# Miner's-pattern oil lamp

## Who it is for and why
- Households that want the look of a Welsh miner's safety lamp and a real flame, on a table or hung up.
- It is a replica for the home, not a lamp for use in a mine.

## What it is
- An oil lantern: fuel font below, glass in a cage, tapered bonnet, hook on top.
- It is sold with whatever the owner needs to fill it.

## Targets
- Burns 12 hours on one fill of ordinary lamp oil.
- The owner fills it without measuring, and can't easily fill it to the brim.
- Burns steadily in a light breeze.
- At most 300 mm tall with the hook down; foot at most 115 mm across.
- At most 1 kg empty.
- Stands on a 15 degree slope when full.
- No oil escapes before it tips over, nor when it is knocked over.
- Hangs from a rail up to 35 mm thick, and bears a 35 N pull on the hook.
- Bears a 5 N·m twist between two hands, for when something sticks.
- Refilling, changing the wick and taking the glass out for cleaning need no tools.
- Stays bright in damp rooms and sheltered porches with wiping only.
- The front has room for an oval emblem of 60 x 30 mm.

## Standard
- EN 14059, decorative oil lamps.

## Business
- 20,000 a year.
- A middle-priced gift: cost matters, but it must not feel flimsy.

## Maker
- A works that presses kitchenware. Dedicated press dies pay at this volume.
- Its rolls are slow on tapered work: about a dozen passes for each cone.

**Design reasoning**

## What the flame and the hands ask for

I choose a 5 mm round wick and estimate that it burns 8 ml an hour. Twelve hours then need 96 ml, with air left above the oil for warming.

The hook's 35 N passes through every joint down to the font. The 5 N·m twist passes through the cage. The glass should carry neither. Heights below are above the table.

## Layout: what comes apart, and where

| Question | Chosen | Alternative | Why it loses |
|---|---|---|---|
| Filling | Through the wick holder's opening, frame off | Separate filler cap | Only an 8 mm wide ring of the font's top is free outside the neck, under the cage. The cap would go into the side wall, close to the oil |
| Font to frame | M72 x 2 thread, about three turns | Bayonet | Quicker, but needs a spring or ramp to stay tight as it wears |
| Glass | Screwed in from below | Trapped for good between the rings | Can't come out for cleaning, and a fixed gap can't follow a stack that varies by 1.4 mm |
| Air inlet | Holes in the lower ring's top | Holes in its skirt | A breeze meets them square on, and they need side punching |
| Bonnet | Drawn | Rolled and seamed | A dozen passes each, 20,000 times |

Stainless steel 304 suits the damp and the press shop. Brass would need polishing, and lacquer would not last on a hot bonnet.

## A font that stops its own filling

The font is 102 mm across at the foot and 97 at the step. Up to a height of 25 mm it holds 79.2 cm² x 1.15 cm + 71.5 cm² x 0.65 cm, about 138 ml. At 8 ml an hour that is 17 hours.

The supplied funnel has a tapered spout that plugs a matching socket in the filler bush. Air can then leave only through a 0.8 mm hole whose foot is at 25 mm. When oil covers it, the air under the roof is locked in and the flow drops to a seep up the hole. Oil left in the funnel, 15 ml by estimate, runs in when the funnel is lifted.

With the funnel out, the socket leaves about 15 mm² round the wick. It joins the air above the oil to a 1 mm breather in the wick holder. The breather opens below the burner plate, away from the flame. The roof rises to the filler, so air gathers round the bush and drips run outward.

The holder screws in by M16 x 1.5, and an O-ring seals it. Its 4.5 mm bore grips the 5 mm cord, so the wick stays where it is set. Oil climbs 49 mm from the font's floor to the holder's top.

## The air's way to the flame

| Place | Open area |
|---|---|
| Five 6 mm holes in the lower ring | 141 mm² |
| Six notches in the neck, 18 x 3 | 324 mm² |
| Under the retainer, 1.4 x 170 | about 235 mm² |
| Burner plate: twelve 3.5 mm ports, and the gap round the holder | 203 mm² |
| Six vents, below the cap's rim | about 890 mm² |

The lower ring's holes set the draught.

## A cage that spares the glass

Five 5.5 mm pillars set the distance between the rings. At 5 N·m each takes 5000 / (5 x 38) = 26 N sideways. Over half of its 61 mm length that is 800 N·mm, or about 127 MPa in the 4 mm tail; 304 yields at about 205.

The glass is 58 x 2.5 x 70 mm, between two felt washers. A threaded retainer presses it up finger-tight. The scatter is 0.3 + 0.3 for the drawn rings, 0.3 for the glass, 0.2 + 0.2 for the felts and 0.1 for the pillars: 1.4 mm. The retainer can rise 1.8 mm and sink 1.4.

Both large threads are on one brass collar, since stainless threads gall on each other. Silver brazing holds it to the lower ring.

## From hook to font

The hook is 4.5 mm wire. Its bow stands 31 mm off the line of pull: 35 x 31 / 8.9 mm³ = 122 MPa. Wire of 3.5 mm would reach 258 MPa and yield. Below it a split-pin eye bears on a washer under the cap, and six rivets join the cap to the bonnet's flange at 6 N each. The upper ring's rim is rolled in over the bonnet's foot, and six laser tacks stop it turning.

The hook's curl is pressed shut in the eye, to a gap of 1.1 mm; the eye's metal is 1.5 mm. Left open by the 7 mm that lets it in, it could slip out when the lamp is set down hard, and later drop it lit.

## Pieces and processes

| Pieces | Material | Process, and what it asks |
|---|---|---|
| Font shell, bottom | 304, 0.8 mm | Drawn; no undercuts. The bottom is a push fit for a laser weld |
| Lower and upper ring | 304, 1.0 and 1.2 | Drawn, then pierced on the flats |
| Burner plate, cap | 304, 0.6 and 0.8 | Drawn once, pierced |
| Bonnet | 304, 0.5 | Drawn in stages with an anneal; the taper opens downward |
| Nameplate | 304, 0.5 | Blanked, curved and embossed; shallow relief |
| Neck, retainer | 304 | Turned from tube, notches milled |
| Collar | Brass C360 | Turned from tube, flutes milled |
| Filler bush, wick holder | 304 | Turned from bar; fine holes stepped |
| Pillars | 304 rod | Tails turned, then peened |
| Eye, hook | 304 wire | Bent on a wire former, which leaves the hook's curl open by about 7 mm |
| Funnel | 304 | Drawn bowl, turned spout, silver brazed |
| Cushions | Glass-fibre felt | Die cut |

Bought: borosilicate tube, glass-fibre wick, fluoro-rubber O-ring 13 x 2, M5 washer and DIN 674 rivets.

## Assembly: heat first, glass last

1. Weld bush, neck and bottom to the font shell; test for leaks.
2. Braze the collar to the lower ring, then brush the ring.
3. Fit pillars and upper ring; peen the ends, the lower ones through the collar's flutes.
4. Rivet the nameplate to the bonnet. Spread the eye's legs under cap and washer, then rivet the cap on.
5. Roll the upper ring's rim over the bonnet's foot and tack it. Passivate in citric acid, because nitric would attack the brass.
6. Insert cushion, glass, cushion and burner plate from below, then the retainer.
7. Draw the wick through the holder, fit the O-ring and screw the holder into the bush; screw frame to font; hang the hook's curl in the eye and press it shut between shaped jaws.

## Check against the brief

| Target | Verdict |
|---|---|
| 12 hours | To be tested; 17 by the estimated burn rate |
| Filling without measuring | To be tested; the stop works only with the funnel seated |
| Steady in a breeze | To be tested |
| 300 mm tall, 115 mm foot | Met: about 271 and 102 |
| 1 kg | Estimated 0.88 kg without the funnel; to be weighed |
| 15 degree slope | To be tested; with the centre of gravity estimated at 96 mm, it tips at atan(51/96) = 28 degrees |
| No oil before tipping | To be tested; the breather is estimated dry to 36 degrees |
| No oil when knocked over | **Missed**: it weeps through the breather, and the oil can feed a fire. Before release the breather needs a valve that shuts as the lamp falls over |
| 35 mm rail | Met: the bow takes 40 |
| 35 N pull | Met by calculation with the curl straight in the eye: 122 MPa in the hook, under 205, and the 0.8 mm cap folds only at 2π x 205 x 0.8²/4 = 206 N. Open with the curl askew |
| 5 N·m twist | To be tested; the pillars are sound, the sheet round their ends is less certain. Its bending has still to be worked out, and the rings made thicker if it yields |
| No tools | Met for oil, wick and glass |
| Stays bright | To be tested over the flame, where heat may tint the cap; 304 suits the damp, and the brass is hidden |
| Emblem 60 x 30 | Met: 68 x 37 |
| EN 14059 | To be tested; the weeping is a risk |
| Middle price | Not costed |
| Not flimsy | To be judged in the hand, above all the 0.5 mm bonnet |

The breather's valve isn't in the model. Still to be worked out are a weight and a seat that shut it whichever way the lamp falls, leave it open while the lamp stands on a slope, and fit in the wick holder.

The hook's curl may still catch askew in the low eye. The 35 N pull has to be tried with it askew too; if it catches, the eye must stand higher.

These weak spots stay open:
- The longest glass stack uses all of the retainer's 1.4 mm above the font's roof. Air then passes only through the retainer's notches, below the collar: 4 x 18 x 1.4, about 100 mm², less than the lower ring's holes. The retainer's foot must be shortened until at least 141 mm² stays free.
- The felt settles, so the retainer is tightened again at each cleaning.
- Holder and bush are both 304. Their thread is turned only by fingers, but could gall if run dry. Repeated dry turns have to show that it doesn't, or the holder becomes brass.
- The bonnet's thinning in the draw needs a tool trial first.

design.py (build123d, millimetres) builds the pieces and their assembly, and ends with product, the parts list, where each made piece names the folder of its shop programs. Its other words: bodies: what moves as one, the first standing still; joins: how the copies of a body hold; joints: a tree, each at 0 in the pose drawn; after: joints that move first; holds_by: the pair that keeps a setting, or hand, or load; stops: copies that meet at the end of a range; order: each copy with the way it comes from, and how far; show: about six seconds of the product at work; set: formed after fitting; comes_out: pulls right out; slack: loose by nature, but captive; beside: lies by the product; bends: pressed aside as the other moves; in_place: wound, tied or threaded where it sits; yearly: how many are made in a year; spec: the ratings, loads, sizes and flows of such a product; turn: leaves its place by turning.

FILE: design.py
"""Miner's-pattern oil lamp in stainless steel, with its filling funnel."""

from math import acos, cos, degrees, pi, radians, sin, sqrt, tan

from build123d import *


# Round pieces are built about the lamp's axis, at their height above the floor.
SHEET = 0.8  # font and cap
BEND = 3 * SHEET  # outside radius of their drawn corners
UP = (Align.CENTER, Align.CENTER, Align.MIN)

# Font
FOOT_D, FOOT_H = 102, 19
STEP_D, STEP_RISE, FONT_H = 97, 1.5, 36
SHOULDER_R = 2  # restruck, so that the lower ring's skirt seats on the flat
ROOF_D, ROOF_FLAT_D, ROOF_Z, ROOF_R = 56, 28, 37.5, 20
BOTTOM_Z, SEAM_Z, BOTTOM_PLAY = 7, 1, 0.02  # the bottom is a push fit, and its weld lies above the rim that the lamp stands on
FONT_THREAD, FONT_PITCH, LEAD = 72, 2, 0.6  # M72 x 2, three turns, with a 30 degree lead; it carries only the font
NECK_D, NECK_RELIEF, NECK_TOP = 76, 72.5, 46
NOTCHES, NOTCH_W, NOTCH_H = 6, 18, 3  # air ports and drains in the neck's foot
ROOF_PIPS, PIP_R, PIP_H, PIP_PLAY = 3, 2, 0.8, 0.05  # pips in the roof centre the neck

# Burner
HOLDER_THREAD, HOLDER_PITCH = 16, 1.5  # M16 x 1.5
BUSH_D, TUBE_D, TUBE_HOLE = 22, 19, 19.1
WELL_D, WELL_Z, WELL_H = 16.3, 35.5, 2  # the bush's floor, and its thread's relief
SOCKET_D, SOCKET_Z, SOCKET_L = 6.8, 33.5, 1.5  # a taper in that floor: the funnel's spout plugs it; in use, wick and air pass it
SOCKET_MOUTH, SLOT_W = 9, 8  # its lead-in, and a slot that opens it to the air under the roof
LEVEL_D, LEVEL_R = 0.8, 6  # the level hole, the air's only way out while the funnel is in; oil only seeps back through it
LEVEL_MOUTH, LEVEL_STEP = 2, 5  # its wider lower part
FILL_Z = 25  # oil shuts that hole's foot at 138 ml, and the funnel stops running
SEAL_BORE, SEAL_CORD = 13, 2  # O-ring 13 x 2, stretched into the holder's relief, behind the thread
SEAL_D, MOUTH_D, MOUTH_L = 17, 17.7, 0.6  # the bush's smooth bore, which squeezes it by a sixth, and its lead-in
FLANGE_D, FLANGE_TOP = 27, 50
FLANGE_Z, KNURL_TOP = 44, 48.5  # the flange is a deep grip, knurled below the burner plate
CONE_D, CONE_TOP_D, CONE_TOP, SINK_D = 14.5, 10.5, 56, 8.5
GUTTER_D, GUTTER_TOOL, GUTTER_DEEP = 17, 2.5, 0.6  # ring groove round the cone
STEM_Z, RELIEF_D, RELIEF_Z = 36, 13.7, 41
HOLLOW_D, HOLLOW_TOP = 11, 48
BREATHER_D, BREATHER_Z = 1, 46.5  # opens under the burner plate, away from the flame; the lamp must stay upright
BREATHER_MOUTH, BREATHER_STEP = 2, 5  # its wider outer part
WICK_D, WICK_BORE = 5, 4.5  # the bore grips the cord and keeps its height
WICK_BEND, WICK_TAIL = 15, 33  # it lies on the font's floor
PLIES, LOOSE_D, TWIST = 5, 6.4, 180
TUFT_Z, KNOT_L, TUFT_L, STRAND_D = 69, 3, 14, 2
WICK_DRAW = 26  # a new wick is drawn down until 2 stand out, before it is lit
TUFT = [(3, 0.4, 4), (9, 1.3, 14), (16, 2.1, 25)]  # strands, their circle's radius, their spread
EDGE = 0.3  # broken edges

# Cage
RING_D, RING_TOP, SKIRT_Z = 94, 49, FONT_H + 0.05  # the skirt's trimmed edge seats on the font's shoulder
LOWER_T, UPPER_T = 1, 1.2  # the rings take the hand's twist at the pillars' ends
RING_BEND = 1.5  # inside radius of their restruck corners, in thicknesses
OPENING_D, LIP_D, LIP_FOOT_D, LIP_Z = 60, 64, 63, 45.5  # the lip round the glass
PILLARS, PILLAR_D, PILLAR_CIRCLE, CAGE_TURN = 5, 5.5, 76, -108.5
TAIL_D, TAIL_HOLE, PEEN_D, PEEN_H = 4, 4.2, 5.5, 1.2  # peened ends
AIR_D, AIR_CIRCLE = 6, 77
COLLAR_Z, COLLAR_TOP, LIP_UNDER = 37.5, RING_TOP - LOWER_T, LIP_Z - LOWER_T  # the air passes under the collar
PILOT_D, PILOT_Z = 69.7, 39.5  # a plain pilot enters the neck before the threads meet
COLLAR_RIM_D, COLLAR_MOUTH = 70, 65.6  # the rim clears the peened ends; the mouth is centred on the ring's lip
FLUTE_D, FLUTE_CIRCLE = 8, 77  # flutes in the collar let a 6 mm punch at the pillars' ends, and keep the braze off them
GLASS_D = 58
GLASS_WALL, GLASS_Z, GLASS_L = 2.5, 44, 70  # its ends are ground, to 0.3 either way on the length
CUSHION_D, CUSHION_BORE, CUSHION_T, CUSHION_SQUEEZE = 59.5, 51, 2, 0.3  # squeezed so far when the retainer is finger-tight
PLATE_T, PLATE_D, PLATE_Z = 0.6, 59.6, GLASS_Z - CUSHION_T + CUSHION_SQUEEZE  # the burner plate's rim
PLATE_CONE_D, PLATE_TOP, PLATE_BORE = 41, 49.5, 29
PORTS, PORT_D, PORT_CIRCLE = 12, 3.5, 47  # air ports in the burner plate
RETAINER_THREAD, RETAINER_PITCH, RETAINER_BORE = 64, 1.5, 54  # M64 x 1.5
POCKET_D, POCKET_H, POCKET_Z = 60, 1, PLATE_Z - PLATE_T  # its pocket centres plate and cushion
RETAINER_TOP = POCKET_Z + POCKET_H  # 1.8 short of the ring's lip: it tightens on the glass, and takes up tolerance and the felt's set
GRIPS, GRIP_W, GRIP_H = 4, 18, 3  # notches for the fingertips
UPPER_Z, CRIMP_Z, UPPER_TOP, CRIMP_R = 110, 118, 122, 6
SEAT_Z = GLASS_Z + GLASS_L + CUSHION_T - CUSHION_SQUEEZE
SEAT_D, SEAT_DRAFT, FLUE_D = 62, 0.8, 51

# Bonnet and cap
BONNET_T, BONNET_PLAY = 0.5, 0.2  # drawn without a seam, like a beaker; its foot steps out under the upper ring's rim
BONNET_D, BONNET_Z, TAPER, BONNET_TURN = 89.5, 123, 2.6, 1.5
BONNET_BORE = 42  # opening in the flange under the cap
VENTS, VENT_D, VENT_Z, VENT_TURN = 6, 16, 240, -100  # U-shaped: they run straight up behind the cap's rim
VENT_RISE, VENT_R = 7.5, 2  # their square upper end
CAP_D, CAP_Z, CAP_TOP, CAP_SHOULDER_D, CAP_R = 91, 243, 254, 85, 5
CAP_FLAT_D, CROWN, CROWN_R = 24, 3.5, 200
CAP_RIVETS, RIVET_CIRCLE, RIVET_TURN = 6, 60, -4.5
CAP_RIVET, NAME_RIVET = (5, 6, 11.2, 2.5), (4, 5, 9, 2)  # DIN 674: shank, length, head, head's height
RIVET_PLAY = 0.2
NAME_T, NAME_RELIEF, NAME_Z, NAME_RIVET_ANGLE = 0.5, 0.4, 176, 54
NAME_OVAL = (95, 59)  # round the bonnet, high
NAME_LANDS = [((110, 74), (94, 58)), ((88, 53.5), (69.5, 38.5))]  # edge and band lie on the bonnet; bead and field stand out
CAP_GRIP, NAME_GRIP = SHEET + BONNET_T + 0.02, NAME_T + BONNET_T + 0.1  # between a rivet's heads, on curved sheet
BAND_SLOPE = 25
BAND_WALL = NAME_T / sin(radians(BAND_SLOPE))

# Eye and hook
EYE_T, EYE_W, EYE_R, EYE_Z, EYE_TURN = 1.5, 3.6, 5, 260.2, 20
EYE_NECK_R, EYE_GAP = 2.5, 0.04
EYE_HOLE, EYE_FOOT_R, EYE_FOOT = 5.3, 1.75, 2.5  # legs spread under the cap
EYE_WASHER = (5.3, 10, 1)  # ISO 7089 M5: bore, outside, thickness
HOOK_D = 4.5
HOOK_TIP, CURL_R, BOW_R, HOOK_REACH = 2, 7.5, 35.5, 90
CURL_SHUT = 70  # the curl is pressed shut in the eye: its tip stops 1.1 short of the wire, and the eye's metal is 1.5
HOOK_RUN = [(CURL_R, -205), (BOW_R, -26), (18.5, 0), (BOW_R, 130), (23, 74), (34.5, 0)]  # radius and angle, or length
HOOK_AT = Location((-3.2, 4.3, 263.3), (40, -15, 34))
SWING_AT, SWING_AXIS, SWING = (-0.6, 0.5, 264.5), (0.07, 0.92, -0.38), 105
EYE_LEG = (EYE_T + EYE_GAP) / 2
EYE_NECK = degrees(acos((EYE_LEG + EYE_NECK_R) / (EYE_R + EYE_NECK_R)))
EYE_NECK_Z = EYE_Z - (EYE_R + EYE_NECK_R) * sin(radians(EYE_NECK))
EYE_WASHER_Z = CAP_TOP - SHEET - EYE_WASHER[2]
EYE_SHANK = EYE_NECK_Z - EYE_WASHER_Z - (EYE_FOOT_R - EYE_T / 2) * 0.6  # the legs bend over the washer's edge
EYE_STRAIGHT = EYE_SHANK + EYE_FOOT_R * pi / 2 + EYE_FOOT

# Funnel
FUNNEL_T = SHEET  # the tab bears a finger's push
FUNNEL_H, RIM_D, BOWL_D, BOWL_Z = 35.5, 43.5, 37.5, 27
SPOUT_D, THROAT_D, THROAT_Z, ROOT_D, ROOT_Z = 6.2, 7.2, 11.5, 10, 14.7  # the spout is a piece of its own
SPOUT_BORE, STUB_D, STUB_HOLE, STUB_L = 4.6, 7, 7.2, FUNNEL_T
BOWL_R, FLOOR_D = 4, 11.2
BEAD_D, BEAD_R, BEAD_H = 42.2, 1.6, 1.2  # the rim is rolled over, and the tab leaves its lower edge
SOCKET_FOOT_D = SOCKET_D - SOCKET_L * (THROAT_D - SPOUT_D) / THROAT_Z  # the bush's socket has the spout's taper
TAB_W, TAB_L, TAB_TURN = 7, 7, 15
FUNNEL_AT, FUNNEL_TURN, FUNNEL_LEAN = (-20.5, -92, 20.9), 22, 30.9


def pressed(line, radii, thickness, side):
    """Section of a shell of even thickness, on one side of a line of (radius, height) corners."""
    with BuildSketch(Plane.XZ) as section:
        with BuildLine():
            FilletPolyline(line, radius=radii)
            offset(amount=thickness, side=side)
        make_face()
    return section.sketch


def turned(*corners):
    """Section of a turned piece, from (diameter, height) corners."""
    with BuildSketch(Plane.XZ) as section:
        Polygon([(d / 2, z) for d, z in corners], align=None)
    return section.sketch


def bonnet_r(z):
    return BONNET_D / 2 - (z - BONNET_Z) * tan(radians(TAPER))


def crown_z(r):
    return CAP_TOP - (r - CAP_FLAT_D / 2) * tan(radians(CROWN))


# The pressed shells: line, corner radii, thickness, and the side on which the metal lies
FONT = ([(0, ROOF_Z), (ROOF_FLAT_D / 2, ROOF_Z), (ROOF_D / 2, FONT_H), (STEP_D / 2, FONT_H), (STEP_D / 2, FOOT_H + STEP_RISE),
         (FOOT_D / 2, FOOT_H), (FOOT_D / 2, 0)], [ROOF_R, ROOF_R, SHOULDER_R, BEND, BEND], SHEET, Side.RIGHT)
BOTTOM_R = FOOT_D / 2 - SHEET - BOTTOM_PLAY
BOTTOM = ([(0, BOTTOM_Z), (BOTTOM_R, BOTTOM_Z), (BOTTOM_R, SEAM_Z)], BEND, SHEET, Side.RIGHT)
LOWER_R, UPPER_R = RING_BEND * LOWER_T, RING_BEND * UPPER_T
LOWER_RING = ([(0, LIP_Z), (LIP_FOOT_D / 2, LIP_Z), (LIP_D / 2, RING_TOP), (RING_D / 2, RING_TOP), (RING_D / 2, SKIRT_Z)],
              [LOWER_R, LOWER_R + LOWER_T, LOWER_R + LOWER_T], LOWER_T, Side.RIGHT)
BURNER_PLATE = ([(0, PLATE_TOP), (PLATE_BORE / 2 + 1, PLATE_TOP), (PLATE_CONE_D / 2, PLATE_Z), (PLATE_D / 2, PLATE_Z)], BEND, PLATE_T, Side.RIGHT)
CUP_R, CUP_Z = RING_D / 2 - UPPER_T, UPPER_Z + UPPER_T
CUP = [(0, SEAT_Z + UPPER_T), (SEAT_D / 2 + UPPER_T, SEAT_Z + UPPER_T), (SEAT_D / 2 + UPPER_T + SEAT_DRAFT, CUP_Z), (CUP_R, CUP_Z)]
CUP_RADII = [UPPER_R + UPPER_T, UPPER_R, UPPER_R]
CRIMP_SLOPE = (CUP_R - BONNET_D / 2) / (BONNET_Z - CRIMP_Z)
CRIMP_END = (CUP_R - CRIMP_SLOPE * (UPPER_TOP - CRIMP_Z), UPPER_TOP)
UPPER_RING = ([*CUP, (CUP_R, CRIMP_Z), CRIMP_END], [*CUP_RADII, CRIMP_R], UPPER_T, Side.RIGHT)
BONNET_FOOT = [(CUP_R - BONNET_PLAY, CRIMP_Z + BONNET_PLAY / CRIMP_SLOPE),  # it stands in the cup's corner
               (CUP_R - BONNET_PLAY, CUP_Z + UPPER_R - sqrt(UPPER_R**2 - (UPPER_R - BONNET_PLAY) ** 2))]
BONNET_TOP_R = bonnet_r(crown_z(CAP_SHOULDER_D / 2) - SHEET)
BONNET = ([(0, CAP_TOP - SHEET), (CAP_FLAT_D / 2, CAP_TOP - SHEET), (BONNET_TOP_R, crown_z(BONNET_TOP_R) - SHEET),
           (BONNET_D / 2, BONNET_Z), *BONNET_FOOT], [CROWN_R, BEND, CRIMP_R, CRIMP_R], BONNET_T, Side.RIGHT)
CAP = ([(0, CAP_TOP), (CAP_FLAT_D / 2, CAP_TOP), (CAP_SHOULDER_D / 2, crown_z(CAP_SHOULDER_D / 2)), (CAP_D / 2, CAP_Z)],
       [CROWN_R, CAP_R], SHEET, Side.RIGHT)
FLOOR_Z = ROOT_Z + FUNNEL_T
FUNNEL = ([(0, FLOOR_Z), (FLOOR_D / 2, FLOOR_Z), (BOWL_D / 2, BOWL_Z), (BOWL_D / 2, FUNNEL_H), (BEAD_D / 2, FUNNEL_H),
           (BEAD_D / 2 + BEAD_H, FUNNEL_H - BEAD_H), (RIM_D / 2 + TAB_L + 1, FUNNEL_H - BEAD_H)],
          [BEAD_R, BOWL_R, BEAD_R, BEAD_R, BEAD_R - FUNNEL_T], FUNNEL_T, Side.RIGHT)

# Places that several pieces share; z is the axis of the rivet or hole, pointing out
pillar_places = PolarLocations(PILLAR_CIRCLE / 2, PILLARS).locations
air_places = PolarLocations(AIR_CIRCLE / 2, PILLARS, 180 / PILLARS).locations
flute_places = PolarLocations(FLUTE_CIRCLE / 2, PILLARS).locations
port_places = PolarLocations(PORT_CIRCLE / 2, PORTS).locations
cap_rivet_places = [p * Pos(Z=crown_z(RIVET_CIRCLE / 2)) * Rot(Y=CROWN) for p in PolarLocations(RIVET_CIRCLE / 2, CAP_RIVETS, RIVET_TURN)]
name_rivet_places = [Rot(Z=side * NAME_RIVET_ANGLE - 90) * Pos(bonnet_r(NAME_Z) + NAME_T, 0, NAME_Z) * Rot(Y=90 - TAPER) for side in (-1, 1)]
vent_places = [p * Pos(Z=VENT_Z) * Rot(Y=90 - TAPER) for p in PolarLocations(bonnet_r(VENT_Z), VENTS, VENT_TURN)]
breather_place = Pos(0, FLANGE_D / 2, BREATHER_Z) * Rot(X=-90)
level_place = Pos(0, LEVEL_R, FILL_Z) * Rot(X=180)
PIP_FOOT = sqrt((PIP_R + SHEET) ** 2 - (PIP_R + SHEET - PIP_H) ** 2)
roof_pip_places = [p * Pos(Z=FONT_H + PIP_H - SHEET - PIP_R) for p in PolarLocations(NECK_D / 2 + PIP_FOOT + PIP_PLAY, ROOF_PIPS, 180 / NOTCHES)]
lying = Pos(FUNNEL_AT) * Rot(Z=FUNNEL_TURN) * Rot(Y=FUNNEL_LEAN - 90) * Rot(Z=-90 - TAB_TURN) * Pos(Z=-FUNNEL_H)


def make_font_shell():
    with BuildPart() as shell:
        revolve(pressed(*FONT), Axis.Z)
        with Locations(roof_pip_places):  # pressed outward
            Sphere(PIP_R + SHEET, arc_size1=30, align=None)
            Sphere(PIP_R, mode=Mode.SUBTRACT)
        Hole(TUBE_HOLE / 2)
    return shell.part


def make_font_bottom():
    with BuildPart() as bottom:
        revolve(pressed(*BOTTOM), Axis.Z)
    return bottom.part


def make_font_neck():
    with BuildPart() as neck:
        revolve(turned((NECK_RELIEF, FONT_H), (NECK_D, FONT_H), (NECK_D, NECK_TOP - EDGE), (NECK_D - 2 * EDGE, NECK_TOP),
                       (FONT_THREAD, NECK_TOP), (FONT_THREAD, FONT_H + NOTCH_H), (NECK_RELIEF, FONT_H + NOTCH_H)), Axis.Z)
        with BuildSketch(Plane.XY.offset(FONT_H)):
            with PolarLocations(FONT_THREAD / 2, NOTCHES):
                Rectangle(NOTCH_W, NOTCH_W)
        extrude(amount=NOTCH_H, mode=Mode.SUBTRACT)
    return neck.part


def make_filler_bush():
    with BuildPart() as bush:
        revolve(turned((SOCKET_FOOT_D, FILL_Z), (TUBE_D, FILL_Z), (TUBE_D, ROOF_Z), (BUSH_D, ROOF_Z), (BUSH_D, FLANGE_Z),
                       (MOUTH_D, FLANGE_Z), (SEAL_D, FLANGE_Z - MOUTH_L), (SEAL_D, RELIEF_Z), (HOLDER_THREAD, RELIEF_Z),
                       (HOLDER_THREAD, WELL_Z + WELL_H), (WELL_D, WELL_Z + WELL_H), (WELL_D, WELL_Z), (SOCKET_MOUTH, WELL_Z),
                       (SOCKET_D, SOCKET_Z + SOCKET_L), (SOCKET_FOOT_D, SOCKET_Z)), Axis.Z)
        chamfer(bush.faces().sort_by(Axis.Z)[-1].outer_wire().edges(), EDGE)
        with BuildSketch(Plane.XY.offset(FILL_Z)):
            Rectangle(BUSH_D, SLOT_W)
        extrude(amount=SOCKET_Z - FILL_Z, mode=Mode.SUBTRACT)
        with Locations(level_place):
            CounterBoreHole(LEVEL_D / 2, LEVEL_MOUTH / 2, LEVEL_STEP)
    return bush.part


def make_holder_seal():
    with BuildPart() as seal:
        Torus((RELIEF_D + SEAL_D) / 4, SEAL_CORD / 2)  # as stretched
    return seal.part


def make_wick_holder():
    lead = (HOLDER_THREAD - RELIEF_D) / 2
    with BuildPart() as holder:
        revolve(turned((HOLLOW_D, STEM_Z), (RELIEF_D, STEM_Z), (HOLDER_THREAD, STEM_Z + lead), (HOLDER_THREAD, RELIEF_Z),
                       (RELIEF_D, RELIEF_Z), (RELIEF_D, FLANGE_Z), (FLANGE_D, FLANGE_Z), (FLANGE_D, FLANGE_TOP),
                       (CONE_D, FLANGE_TOP), (CONE_TOP_D, CONE_TOP), (SINK_D, CONE_TOP), (WICK_BORE, CONE_TOP - (SINK_D - WICK_BORE) / 2),
                       (WICK_BORE, HOLLOW_TOP + (HOLLOW_D - WICK_BORE) / 2 / tan(radians(59))), (HOLLOW_D, HOLLOW_TOP)), Axis.Z)
        chamfer([e for e in holder.edges().filter_by(GeomType.CIRCLE) if round(2 * e.radius, 1) in (FLANGE_D, CONE_TOP_D)], EDGE)
        with Locations((0, 0, FLANGE_TOP - GUTTER_DEEP + GUTTER_TOOL / 2)):
            Torus(GUTTER_D / 2, GUTTER_TOOL / 2, mode=Mode.SUBTRACT)
        with Locations(breather_place):
            CounterBoreHole(BREATHER_D / 2, BREATHER_MOUTH / 2, BREATHER_STEP, FLANGE_D / 2)
    return holder.part


def make_wick():
    floor = BOTTOM_Z + WICK_D / 2
    with BuildPart() as wick:
        # the frayed tuft
        with Locations((0, 0, TUFT_Z)):
            Cone(LOOSE_D / 2, LOOSE_D / 2 + 0.5, KNOT_L, align=UP)
        for count, r, spread in TUFT:
            with Locations([p * Pos(Z=TUFT_Z + 1) * Rot(Y=spread) for p in PolarLocations(r, count)]):
                Cone(STRAND_D / 4, STRAND_D / 2, TUFT_L, align=UP)
        # the twisted plies above the holder
        with BuildSketch(Plane.XY.offset(CONE_TOP)) as plies:
            with PolarLocations(LOOSE_D / 4 - 0.2, PLIES):
                Circle(LOOSE_D / 4 + 0.1)
        add(Solid.extrude_linear_with_rotation(plies.sketch.face(), (0, 0, CONE_TOP), (0, 0, TUFT_Z - CONE_TOP), TWIST))
        # the cord in the font
        with BuildLine(Plane.XZ) as cord:
            FilletPolyline((0, CONE_TOP), (0, floor), (WICK_BEND + WICK_TAIL, floor), radius=WICK_BEND)
        with BuildSketch(Plane.XY.offset(CONE_TOP)) as section:
            Circle(WICK_D / 2)
        sweep(section.sketch, cord.line)
    return wick.part


def make_lower_ring():
    with BuildPart() as ring:
        revolve(pressed(*LOWER_RING), Axis.Z)
        Hole(OPENING_D / 2)
        with Locations(pillar_places):
            Hole(TAIL_HOLE / 2)
        with Locations(air_places):
            Hole(AIR_D / 2)
    return ring.part


def make_collar():
    with BuildPart() as collar:
        revolve(turned((RETAINER_THREAD, COLLAR_Z), (PILOT_D - 2 * EDGE, COLLAR_Z), (PILOT_D, COLLAR_Z + EDGE), (PILOT_D, PILOT_Z),
                       (FONT_THREAD, PILOT_Z + LEAD), (FONT_THREAD, NECK_TOP), (COLLAR_RIM_D, NECK_TOP), (COLLAR_RIM_D, COLLAR_TOP),
                       (COLLAR_MOUTH, COLLAR_TOP), (COLLAR_MOUTH, LIP_UNDER), (RETAINER_THREAD, LIP_UNDER)), Axis.Z)
        fillet(collar.faces().sort_by(Axis.Z)[-1].inner_wires()[0].edges(), LOWER_R)
        with BuildSketch(Plane.XY.offset(PILOT_Z)):
            with Locations(flute_places):
                Circle(FLUTE_D / 2)
        extrude(amount=COLLAR_TOP - PILOT_Z, mode=Mode.SUBTRACT)
    return collar.part

def make_retainer():
    with BuildPart() as retainer:
        revolve(turned((RETAINER_BORE, COLLAR_Z), (RETAINER_THREAD - 2 * EDGE, COLLAR_Z), (RETAINER_THREAD, COLLAR_Z + EDGE), (RETAINER_THREAD, POCKET_Z),
                       (RETAINER_THREAD - 2 * POCKET_H, RETAINER_TOP), (POCKET_D, RETAINER_TOP), (POCKET_D, POCKET_Z), (RETAINER_BORE, POCKET_Z)), Axis.Z)
        with BuildSketch(Plane.XY.offset(COLLAR_Z)):
            with PolarLocations(RETAINER_BORE / 2, GRIPS):
                Rectangle(GRIP_W, GRIP_W)
        extrude(amount=GRIP_H, mode=Mode.SUBTRACT)
    return retainer.part


def make_burner_plate():
    with BuildPart() as plate:
        revolve(pressed(*BURNER_PLATE), Axis.Z)
        Hole(PLATE_BORE / 2)
        with Locations(port_places):
            Hole(PORT_D / 2)
    return plate.part


def make_cushion():
    with BuildPart() as cushion:
        with BuildSketch():
            Circle(CUSHION_D / 2)
            Circle(CUSHION_BORE / 2, mode=Mode.SUBTRACT)
        extrude(amount=CUSHION_T)
    return cushion.part


def make_glass():
    with BuildPart() as glass:
        Cylinder(GLASS_D / 2, GLASS_L, align=UP)
        Hole(GLASS_D / 2 - GLASS_WALL)
    return glass.part


def make_pillar():
    length = UPPER_Z - RING_TOP
    with BuildPart() as pillar:
        Cylinder(PILLAR_D / 2, length)
        for side, grip in ((-1, LOWER_T), (1, UPPER_T)):
            with Locations((0, 0, side * (length + grip) / 2)):
                Cylinder(TAIL_D / 2, grip)
            with Locations((0, 0, side * (length / 2 + grip + PEEN_H / 2))):
                Cylinder(PEEN_D / 2, PEEN_H)
            fillet(pillar.edges().sort_by(Axis((0, 0, 0), (0, 0, side)))[-1], PEEN_H / 2)
    return pillar.part


def make_upper_ring(shell=UPPER_RING):
    with BuildPart() as ring:
        revolve(pressed(*shell), Axis.Z)
        Hole(FLUE_D / 2)
        with Locations(pillar_places):
            Hole(TAIL_HOLE / 2)
    return ring.part


def vent():
    """A vent's outline, about the middle of its round end; x points down the bonnet."""
    with BuildSketch(mode=Mode.PRIVATE) as outline:
        with BuildLine():
            FilletPolyline((0, VENT_D / 2), (-VENT_RISE, VENT_D / 2), (-VENT_RISE, -VENT_D / 2), (0, -VENT_D / 2), radius=VENT_R)
            CenterArc((0, 0), VENT_D / 2, -90, 180)
        make_face()
    return outline.sketch


def make_bonnet():
    with BuildPart() as bonnet:
        revolve(pressed(*BONNET), Axis.Z)
        with Locations((0, 0, CAP_TOP)):
            Hole(BONNET_BORE / 2, 5)
        with BuildSketch(*vent_places):
            add(vent())
        extrude(amount=3, both=True, mode=Mode.SUBTRACT)
        with Locations(cap_rivet_places):
            Hole((CAP_RIVET[0] + RIVET_PLAY) / 2, 3)
        with Locations(name_rivet_places):
            Hole((NAME_RIVET[0] + RIVET_PLAY) / 2, 3)
    return bonnet.part


def oval_points(size, lift, grow=0):
    """An oval wrapped round the bonnet, at a distance from it."""
    rows = [((size[0] / 2 + grow) * cos(k * pi / 12) / bonnet_r(NAME_Z), NAME_Z + (size[1] / 2 + grow) * sin(k * pi / 12)) for k in range(24)]
    return [((bonnet_r(z) + lift) * sin(a), -(bonnet_r(z) + lift) * cos(a), z) for a, z in rows]


def lands(grow=0):
    """The nameplate's sunk lands, as rings with sloped sides."""
    rings = []
    for outer, inner in NAME_LANDS:
        rims = [Edge.make_spline(oval_points(size, lift, side * (grow + (lift - NAME_T) / tan(radians(BAND_SLOPE)))), periodic=True)
                for size, side, lift in ((outer, 1, -1), (outer, 1, 2), (inner, -1, 2), (inner, -1, -1))]
        rings.append(Solid(Shell([Face.make_surface_from_curves(a, b) for a, b in zip(rims, rims[1:] + rims[:1])])))
    return rings


def sleeve(inner, outer):
    """A layer of the bonnet's taper, between two distances from it."""
    low, high = NAME_Z - NAME_OVAL[1], NAME_Z + NAME_OVAL[1]
    return revolve(turned(*[(2 * (bonnet_r(z) + d), z) for d, z in ((inner, low), (outer, low), (outer, high), (inner, high))]), Axis.Z, mode=Mode.PRIVATE)


def make_nameplate():
    with BuildPart() as plate:
        with BuildSketch(Plane.XZ):
            with BuildLine():
                Spline([(x, z) for x, y, z in oval_points(NAME_OVAL, NAME_T)], periodic=True)
            make_face()
        extrude(amount=BONNET_D)
        add(sleeve(0, NAME_T + NAME_RELIEF), mode=Mode.INTERSECT)
        add([sleeve(NAME_T, 1.2) & land for land in lands()], mode=Mode.SUBTRACT)
        add(sleeve(-0.2, NAME_RELIEF) - lands(BAND_WALL), mode=Mode.SUBTRACT)
        with Locations(name_rivet_places):
            Hole((NAME_RIVET[0] + RIVET_PLAY) / 2, 3)
    return plate.part


def make_cap():
    with BuildPart() as cap:
        revolve(pressed(*CAP), Axis.Z)
        split(bisect_by=Plane.XY.offset(CAP_Z))
        with Locations((0, 0, CAP_TOP)):
            Hole(EYE_HOLE / 2)
        with Locations(cap_rivet_places):
            Hole((CAP_RIVET[0] + RIVET_PLAY) / 2, 3)
    return cap.part


def make_rivet(shank, length, head, high, grip):
    """A mushroom-head rivet as set: its tail is upset to one and a half shanks across."""
    upset = (length - grip) / 1.5**2
    with BuildPart() as rivet:
        with BuildSketch(Plane.XZ):
            with BuildLine():
                TangentArc((0, high), (head / 2, 0), tangent=(1, 0))
                Polyline((head / 2, 0), (shank / 2, 0), (shank / 2, -grip), (0.75 * shank, -grip),
                         (0.75 * shank, -grip - upset), (0, -grip - upset), (0, high))
            make_face()
        revolve(axis=Axis.Z)
        fillet(rivet.edges().sort_by(Axis.Z)[0], upset / 2)
    return rivet.part


def wire_path(start, heading, run):
    """Centre line of a bent wire: (radius, angle) for a bend, (length, 0) for a straight."""
    start, heading = Vector(start), Vector(heading)
    with BuildLine() as path:
        for size, angle in run:
            step = JernArc(start, heading, size, angle) if angle else Line(start, start + heading * size)
            start, heading = step @ 1, step % 1
    return path.wire()


def make_eye(spread=True):
    foot = [(EYE_FOOT_R, -90), (EYE_FOOT, 0)]
    with BuildPart() as eye:
        leg = [(EYE_SHANK, 0), *foot] if spread else [(EYE_STRAIGHT, 0)]
        path = Plane.YZ * wire_path((0, EYE_Z + EYE_R), (-1, 0), [(EYE_R, 90 + EYE_NECK), (EYE_NECK_R, -EYE_NECK), *leg])
        with BuildSketch(Plane.XZ):
            with Locations((0, EYE_Z + EYE_R)):
                Rectangle(EYE_W, EYE_T)
        sweep(path=path)
        mirror(about=Plane.XZ)
    return eye.part


def make_eye_washer():
    bore, outside, thickness = EYE_WASHER
    with BuildPart() as washer:
        Cylinder(outside / 2, thickness, align=UP)
        Hole(bore / 2)
    return washer.part


def make_hook():
    """About the middle of its small curl, as pressed shut."""
    start, heading = [Vector(*v).rotate(Axis.Z, CURL_SHUT) for v in ((-HOOK_TIP, CURL_R), (1, 0))]
    with BuildPart() as hook:
        with BuildSketch(Plane(origin=start, z_dir=heading)):
            Circle(HOOK_D / 2)
        sweep(path=wire_path(start, heading, [(HOOK_TIP, 0), (CURL_R, -CURL_SHUT), *HOOK_RUN]))
        chamfer([f.outer_wire().edge() for f in hook.faces().filter_by(GeomType.PLANE)], EDGE)
    return hook.part


def make_funnel_bowl():
    with BuildPart() as funnel:
        revolve(pressed(*FUNNEL), Axis.Z)
        with BuildSketch():
            RectangleRounded(RIM_D / 2 + TAB_L, TAB_W, TAB_W / 3, align=(Align.MIN, Align.CENTER))
            Circle(RIM_D / 2)
        extrude(amount=FUNNEL_H + 1, mode=Mode.INTERSECT)
        Hole(STUB_HOLE / 2)
    return funnel.part


def make_funnel_spout():
    root = (ROOT_D / 2, ROOT_Z - EDGE)
    with BuildPart() as spout:
        with BuildSketch(Plane.XZ):
            with BuildLine():
                RadiusArc((THROAT_D / 2, THROAT_Z), root, BOWL_R)
                Polyline(root, (ROOT_D / 2, ROOT_Z), (STUB_D / 2, ROOT_Z), (STUB_D / 2, ROOT_Z + STUB_L), (SPOUT_BORE / 2, ROOT_Z + STUB_L),
                         (SPOUT_BORE / 2, 0), (SPOUT_D / 2, 0), (THROAT_D / 2, THROAT_Z))
            make_face()
        revolve(axis=Axis.Z)
    return spout.part


if __name__ == "__main__":
    cage, top = Rot(Z=CAGE_TURN), Rot(Z=BONNET_TURN)
    pillar, cushion = make_pillar(), make_cushion()
    cap_rivet = make_rivet(*CAP_RIVET, CAP_GRIP)
    name_rivet = make_rivet(*NAME_RIVET, NAME_GRIP)
    assembly = Compound(children=[
        make_font_shell(),  # Font shell-1
        make_font_bottom(),  # Font bottom-1
        make_font_neck(),  # Font neck-1
        make_filler_bush(),  # Filler bush-1
        Pos(Z=(RELIEF_Z + FLANGE_Z) / 2) * make_holder_seal(),  # Holder seal-1
        make_wick_holder(),  # Wick holder-1
        make_wick(),  # Wick-1
        cage * make_lower_ring(),  # Lower ring-1
        cage * make_collar(),  # Collar-1
        make_retainer(),  # Retainer-1
        make_burner_plate(),  # Burner plate-1
        *[Pos(Z=z - CUSHION_SQUEEZE / 2) * cushion for z in (PLATE_Z, GLASS_Z + GLASS_L)],  # Glass cushion
        Pos(Z=GLASS_Z) * make_glass(),  # Glass-1
        *[cage * p * Pos(Z=(RING_TOP + UPPER_Z) / 2) * pillar for p in pillar_places],  # Pillar
        cage * make_upper_ring(),  # Upper ring-1
        top * make_bonnet(),  # Bonnet-1
        top * make_nameplate(),  # Nameplate-1
        *[top * p * name_rivet for p in name_rivet_places],  # Plate rivet
        top * make_cap(),  # Cap-1
        *[top * p * cap_rivet for p in cap_rivet_places],  # Cap rivet
        Rot(Z=EYE_TURN) * make_eye(),  # Eye-1
        Pos(Z=EYE_WASHER_Z) * make_eye_washer(),  # Eye washer-1
        HOOK_AT * make_hook(),  # Hook-1
        lying * make_funnel_bowl(),  # Funnel bowl-1
        lying * make_funnel_spout(),  # Funnel spout-1
    ])


def made(name, finish="brushed stainless steel", material="stainless steel 304", **more):
    return {name: {"folder": name.lower().replace(" ", "_"), "material": material, "finish": finish, **more}}


def thread(male, d, pitch, low, high):
    return [{"male": male, "d": d, "pitch": pitch, "from": [0, 0, low], "to": [0, 0, high]}]


def copies(name, count):
    return [f"{name}-{k + 1}" for k in range(count)]


pillars, cap_rivets, plate_rivets = copies("Pillar", PILLARS), copies("Cap rivet", CAP_RIVETS), copies("Plate rivet", 2)
funnel = ["Funnel bowl-1", "Funnel spout-1"]
ABOVE, BELOW = [0, 0, 1], [0, 0, -1]
FRAME_OFF, HOLDER_OUT = 360 * (NECK_TOP - PILOT_Z) / FONT_PITCH, 360 * (RELIEF_Z - STEM_Z) / HOLDER_PITCH
hook_plane = Plane(HOOK_AT)
bow = hook_plane.from_local_coords((-HOOK_REACH, 0))  # where the hook hangs on its nail
product = {
    "name": "Miner's-pattern oil lamp",
    "yearly": 20000,
    "pieces": {
        **made("Font shell"),
        **made("Font bottom"),
        **made("Font neck", threads=thread(False, FONT_THREAD, FONT_PITCH, FONT_H + NOTCH_H, NECK_TOP)),
        **made("Filler bush", threads=thread(False, HOLDER_THREAD, HOLDER_PITCH, WELL_Z + WELL_H, RELIEF_Z)),
        "Holder seal": {"bought": f"ORING {SEAL_BORE}x{SEAL_CORD}", "material": "rubber FKM", "finish": "black rubber"},
        **made("Wick holder", "stainless steel", threads=thread(True, HOLDER_THREAD, HOLDER_PITCH, STEM_Z, RELIEF_Z)),
        "Wick": {"bought": "round glass-fibre wick cord 5 x 120", "material": "fabric", "finish": "white fabric", "grams": 2},
        **made("Lower ring"),
        **made("Collar", "brass", "brass C360",  # brass, so that neither of its threads galls
               threads=thread(True, FONT_THREAD, FONT_PITCH, PILOT_Z, NECK_TOP) + thread(False, RETAINER_THREAD, RETAINER_PITCH, COLLAR_Z, LIP_UNDER)),
        **made("Retainer", threads=thread(True, RETAINER_THREAD, RETAINER_PITCH, COLLAR_Z, POCKET_Z)),
        **made("Burner plate"),
        **made("Glass cushion", "dark grey felt", "felt"),
        "Glass": {"bought": f"borosilicate glass tube {GLASS_D} x {GLASS_WALL} x {GLASS_L}", "material": "glass", "finish": "clear", "grams": 68},
        **made("Pillar", "stainless steel", set=True),
        **made("Upper ring", set=True),
        **made("Bonnet"),
        **made("Nameplate"),
        "Plate rivet": {"bought": "mushroom-head solid rivet DIN 674 4 x 5, stainless A2", "material": "stainless steel 304", "finish": "stainless steel", "set": True},
        **made("Cap"),
        "Cap rivet": {"bought": "mushroom-head solid rivet DIN 674 5 x 6, stainless A2", "material": "stainless steel 304", "finish": "stainless steel", "set": True},
        **made("Eye", "stainless steel", set=True),
        "Eye washer": {"bought": "ISO7089 M5", "material": "stainless steel 304", "finish": "stainless steel"},
        **made("Hook", "stainless steel", set=True),
        **made("Funnel bowl", "polished stainless steel"),
        **made("Funnel spout", "polished stainless steel"),
    },
    "bodies": {
        "font": ["Font shell-1", "Font bottom-1", "Font neck-1", "Filler bush-1"],
        "burner": ["Wick holder-1", "Holder seal-1"],
        "wick": ["Wick-1"],
        "frame": ["Lower ring-1", "Collar-1", "Retainer-1", "Burner plate-1", "Glass cushion-1", "Glass cushion-2", "Glass-1", *pillars,
                  "Upper ring-1", "Bonnet-1", "Nameplate-1", *plate_rivets, "Cap-1", *cap_rivets, "Eye washer-1"],
        "eye": ["Eye-1"],
        "hook": ["Hook-1"],
    },
    "joins": [
        ["Font bottom-1", "Font shell-1", "weld"],  # laser weld all round, oil-tight
        ["Filler bush-1", "Font shell-1", "weld"],  # laser weld all round, oil-tight
        ["Font neck-1", "Font shell-1", "weld"],  # laser weld at each foot
        ["Collar-1", "Lower ring-1", "solder"],  # silver brazed round the ring's lip; the ring is brushed before the pillars go in
        [*funnel, "solder"],  # silver brazed
        *[[p, ring, "stake"] for p in pillars for ring in ("Lower ring-1", "Upper ring-1")],
        ["Upper ring-1", "Bonnet-1", "crimp"],  # the rim is rolled in over the bonnet's foot
        ["Upper ring-1", "Bonnet-1", "weld"],  # six laser tacks at the rim keep the bonnet from turning in the hand
        *[[r, other, "stake"] for r in plate_rivets for other in ("Nameplate-1", "Bonnet-1")],
        *[[r, other, "stake"] for r in cap_rivets for other in ("Cap-1", "Bonnet-1")],
    ],
    "joints": [  # filler and wick are worked with the frame lifted off; the retainer then screws out too, to free the glass
        {"name": "unscrew", "type": "screw", "on": "font", "moves": "frame", "at": [0, 0, COLLAR_Z], "axis": ABOVE,
         "pitch": FONT_PITCH, "range": [0, FRAME_OFF], "comes_out": True},
        {"name": "filler", "type": "screw", "on": "font", "moves": "burner", "at": [0, 0, FLANGE_Z], "axis": ABOVE,
         "pitch": HOLDER_PITCH, "range": [0, HOLDER_OUT], "comes_out": True, "after": {"unscrew": FRAME_OFF}},
        {"name": "wick", "type": "slide", "on": "burner", "moves": "wick", "at": [0, 0, CONE_TOP], "axis": ABOVE,
         "range": [-WICK_DRAW, 0], "comes_out": True, "holds_by": ["Wick-1", "Wick holder-1"], "after": {"unscrew": FRAME_OFF, "filler": HOLDER_OUT}},
        {"name": "swivel", "type": "hinge", "on": "frame", "moves": "eye", "at": [0, 0, CAP_TOP], "axis": ABOVE, "slack": True},
        {"name": "swing", "type": "hinge", "on": "eye", "moves": "hook", "at": SWING_AT, "axis": SWING_AXIS,
         "slack": True, "holds_by": "hand"},  # the curl is a loose link in the eye, and swings every way
    ],
    "stops": [{"joint": "unscrew", "at": 0, "between": ["Lower ring-1", "Font shell-1"]},
              {"joint": "filler", "at": 0, "between": ["Wick holder-1", "Filler bush-1"]}],
    "bends": [["Wick-1", other] for other in ("Filler bush-1", "Font bottom-1", "Wick holder-1")],  # the cord is limp
    "beside": funnel,
    "spec": {
        "size": [None, None, 271], "grams": 900, "hot": {"Wick-1": 1000},  # the flame, at the wick's tip only
        "loads": [{"on": "Hook-1", "newtons": 35, "at": bow, "way": (bow - Vector(0, 0, EYE_Z)).normalized()},
                  {"joint": "unscrew", "newton_metres": 5}],  # one hand on the bonnet, one on the font
        "flows": [{"of": "air", "in": list((Rot(Z=CAGE_TURN) * air_places[0] * Pos(Z=RING_TOP - 4)).position),
                   "out": list((Rot(Z=BONNET_TURN) * vent_places[0] * Pos(Z=-5)).position), "bore": 2.5},  # 140 mm2 or more, in many small ports
                  {"of": "air", "in": list((breather_place * Pos(Z=2)).position), "out": [0, -FONT_THREAD / 2, FONT_H - 3], "bore": 0.8}],  # the breather, to the air above the oil
    },
    "order": [
        {"put": ["Font shell-1"]},
        {"put": ["Filler bush-1"], "from": ABOVE, "travel": 20},
        {"put": ["Font neck-1"], "from": ABOVE, "travel": 20},
        {"put": ["Font bottom-1"], "from": BELOW, "travel": 20},
        {"group": "burner", "steps": [{"put": ["Wick holder-1"]}, {"put": ["Holder seal-1"], "from": BELOW, "travel": 20}]},
        {"put": ["@burner"], "from": ABOVE, "travel": 30},
        {"put": ["Wick-1"], "in_place": "threaded"},  # it is drawn through the holder first, and fed in ahead of it
        {"group": "head", "steps": [
            {"put": ["Bonnet-1"]},
            {"put": ["Nameplate-1"], "from": [0, -1, 0], "travel": 40},
            *[{"put": [r], "from": Plane(Rot(Z=BONNET_TURN) * p).z_dir, "travel": 15} for r, p in zip(plate_rivets, name_rivet_places)],
            {"group": "cap", "steps": [
                {"put": ["Cap-1"]},
                {"put": ["Eye washer-1"], "from": BELOW, "travel": 20},
                {"put": ["Eye-1"], "from": ABOVE, "travel": 20}]},
            {"put": ["@cap"], "from": ABOVE, "travel": 30},
            *[{"put": [r], "from": Plane(Rot(Z=BONNET_TURN) * p).z_dir, "travel": 15} for r, p in zip(cap_rivets, cap_rivet_places)]]},
        {"group": "frame", "steps": [
            {"put": ["Lower ring-1"]},
            {"put": ["Collar-1"], "from": BELOW, "travel": 20},
            {"put": pillars, "from": ABOVE, "travel": 20},
            {"put": ["Upper ring-1"], "from": ABOVE, "travel": 20},
            {"put": ["@head"], "from": ABOVE, "travel": 30},
            {"put": ["Glass cushion-2"], "from": BELOW, "travel": 90},
            {"put": ["Glass-1"], "from": BELOW, "travel": 90},
            {"put": ["Glass cushion-1"], "from": BELOW, "travel": 20},
            {"put": ["Burner plate-1"], "from": BELOW, "travel": 20},
            {"put": ["Retainer-1"], "from": BELOW, "travel": 20}]},
        {"put": ["@frame"], "from": ABOVE, "travel": 60},
        {"put": ["Hook-1"], "turn": {"at": hook_plane.origin, "axis": hook_plane.z_dir, "angle": -188}, "path": [[-1.1, 1, -0.6], [-10, 0, 0], [0, 0, 40]]},  # its curl is open until it hangs in the eye
        {"group": "funnel", "steps": [{"put": funnel[:1]}, {"put": funnel[1:], "from": -Plane(lying).z_dir, "travel": 10}]},
        {"put": ["@funnel"], "from": ABOVE, "travel": 60},
    ],
    "show": [
        {"move": {"unscrew": FRAME_OFF}, "seconds": 1.5},
        {"light": True, "seconds": 0.8},
        {"move": {"unscrew": 0}, "seconds": 1.5},
        {"move": {"swing": SWING}, "seconds": 1},
        {"move": {"swivel": 180}, "seconds": 1.2},
    ],
}
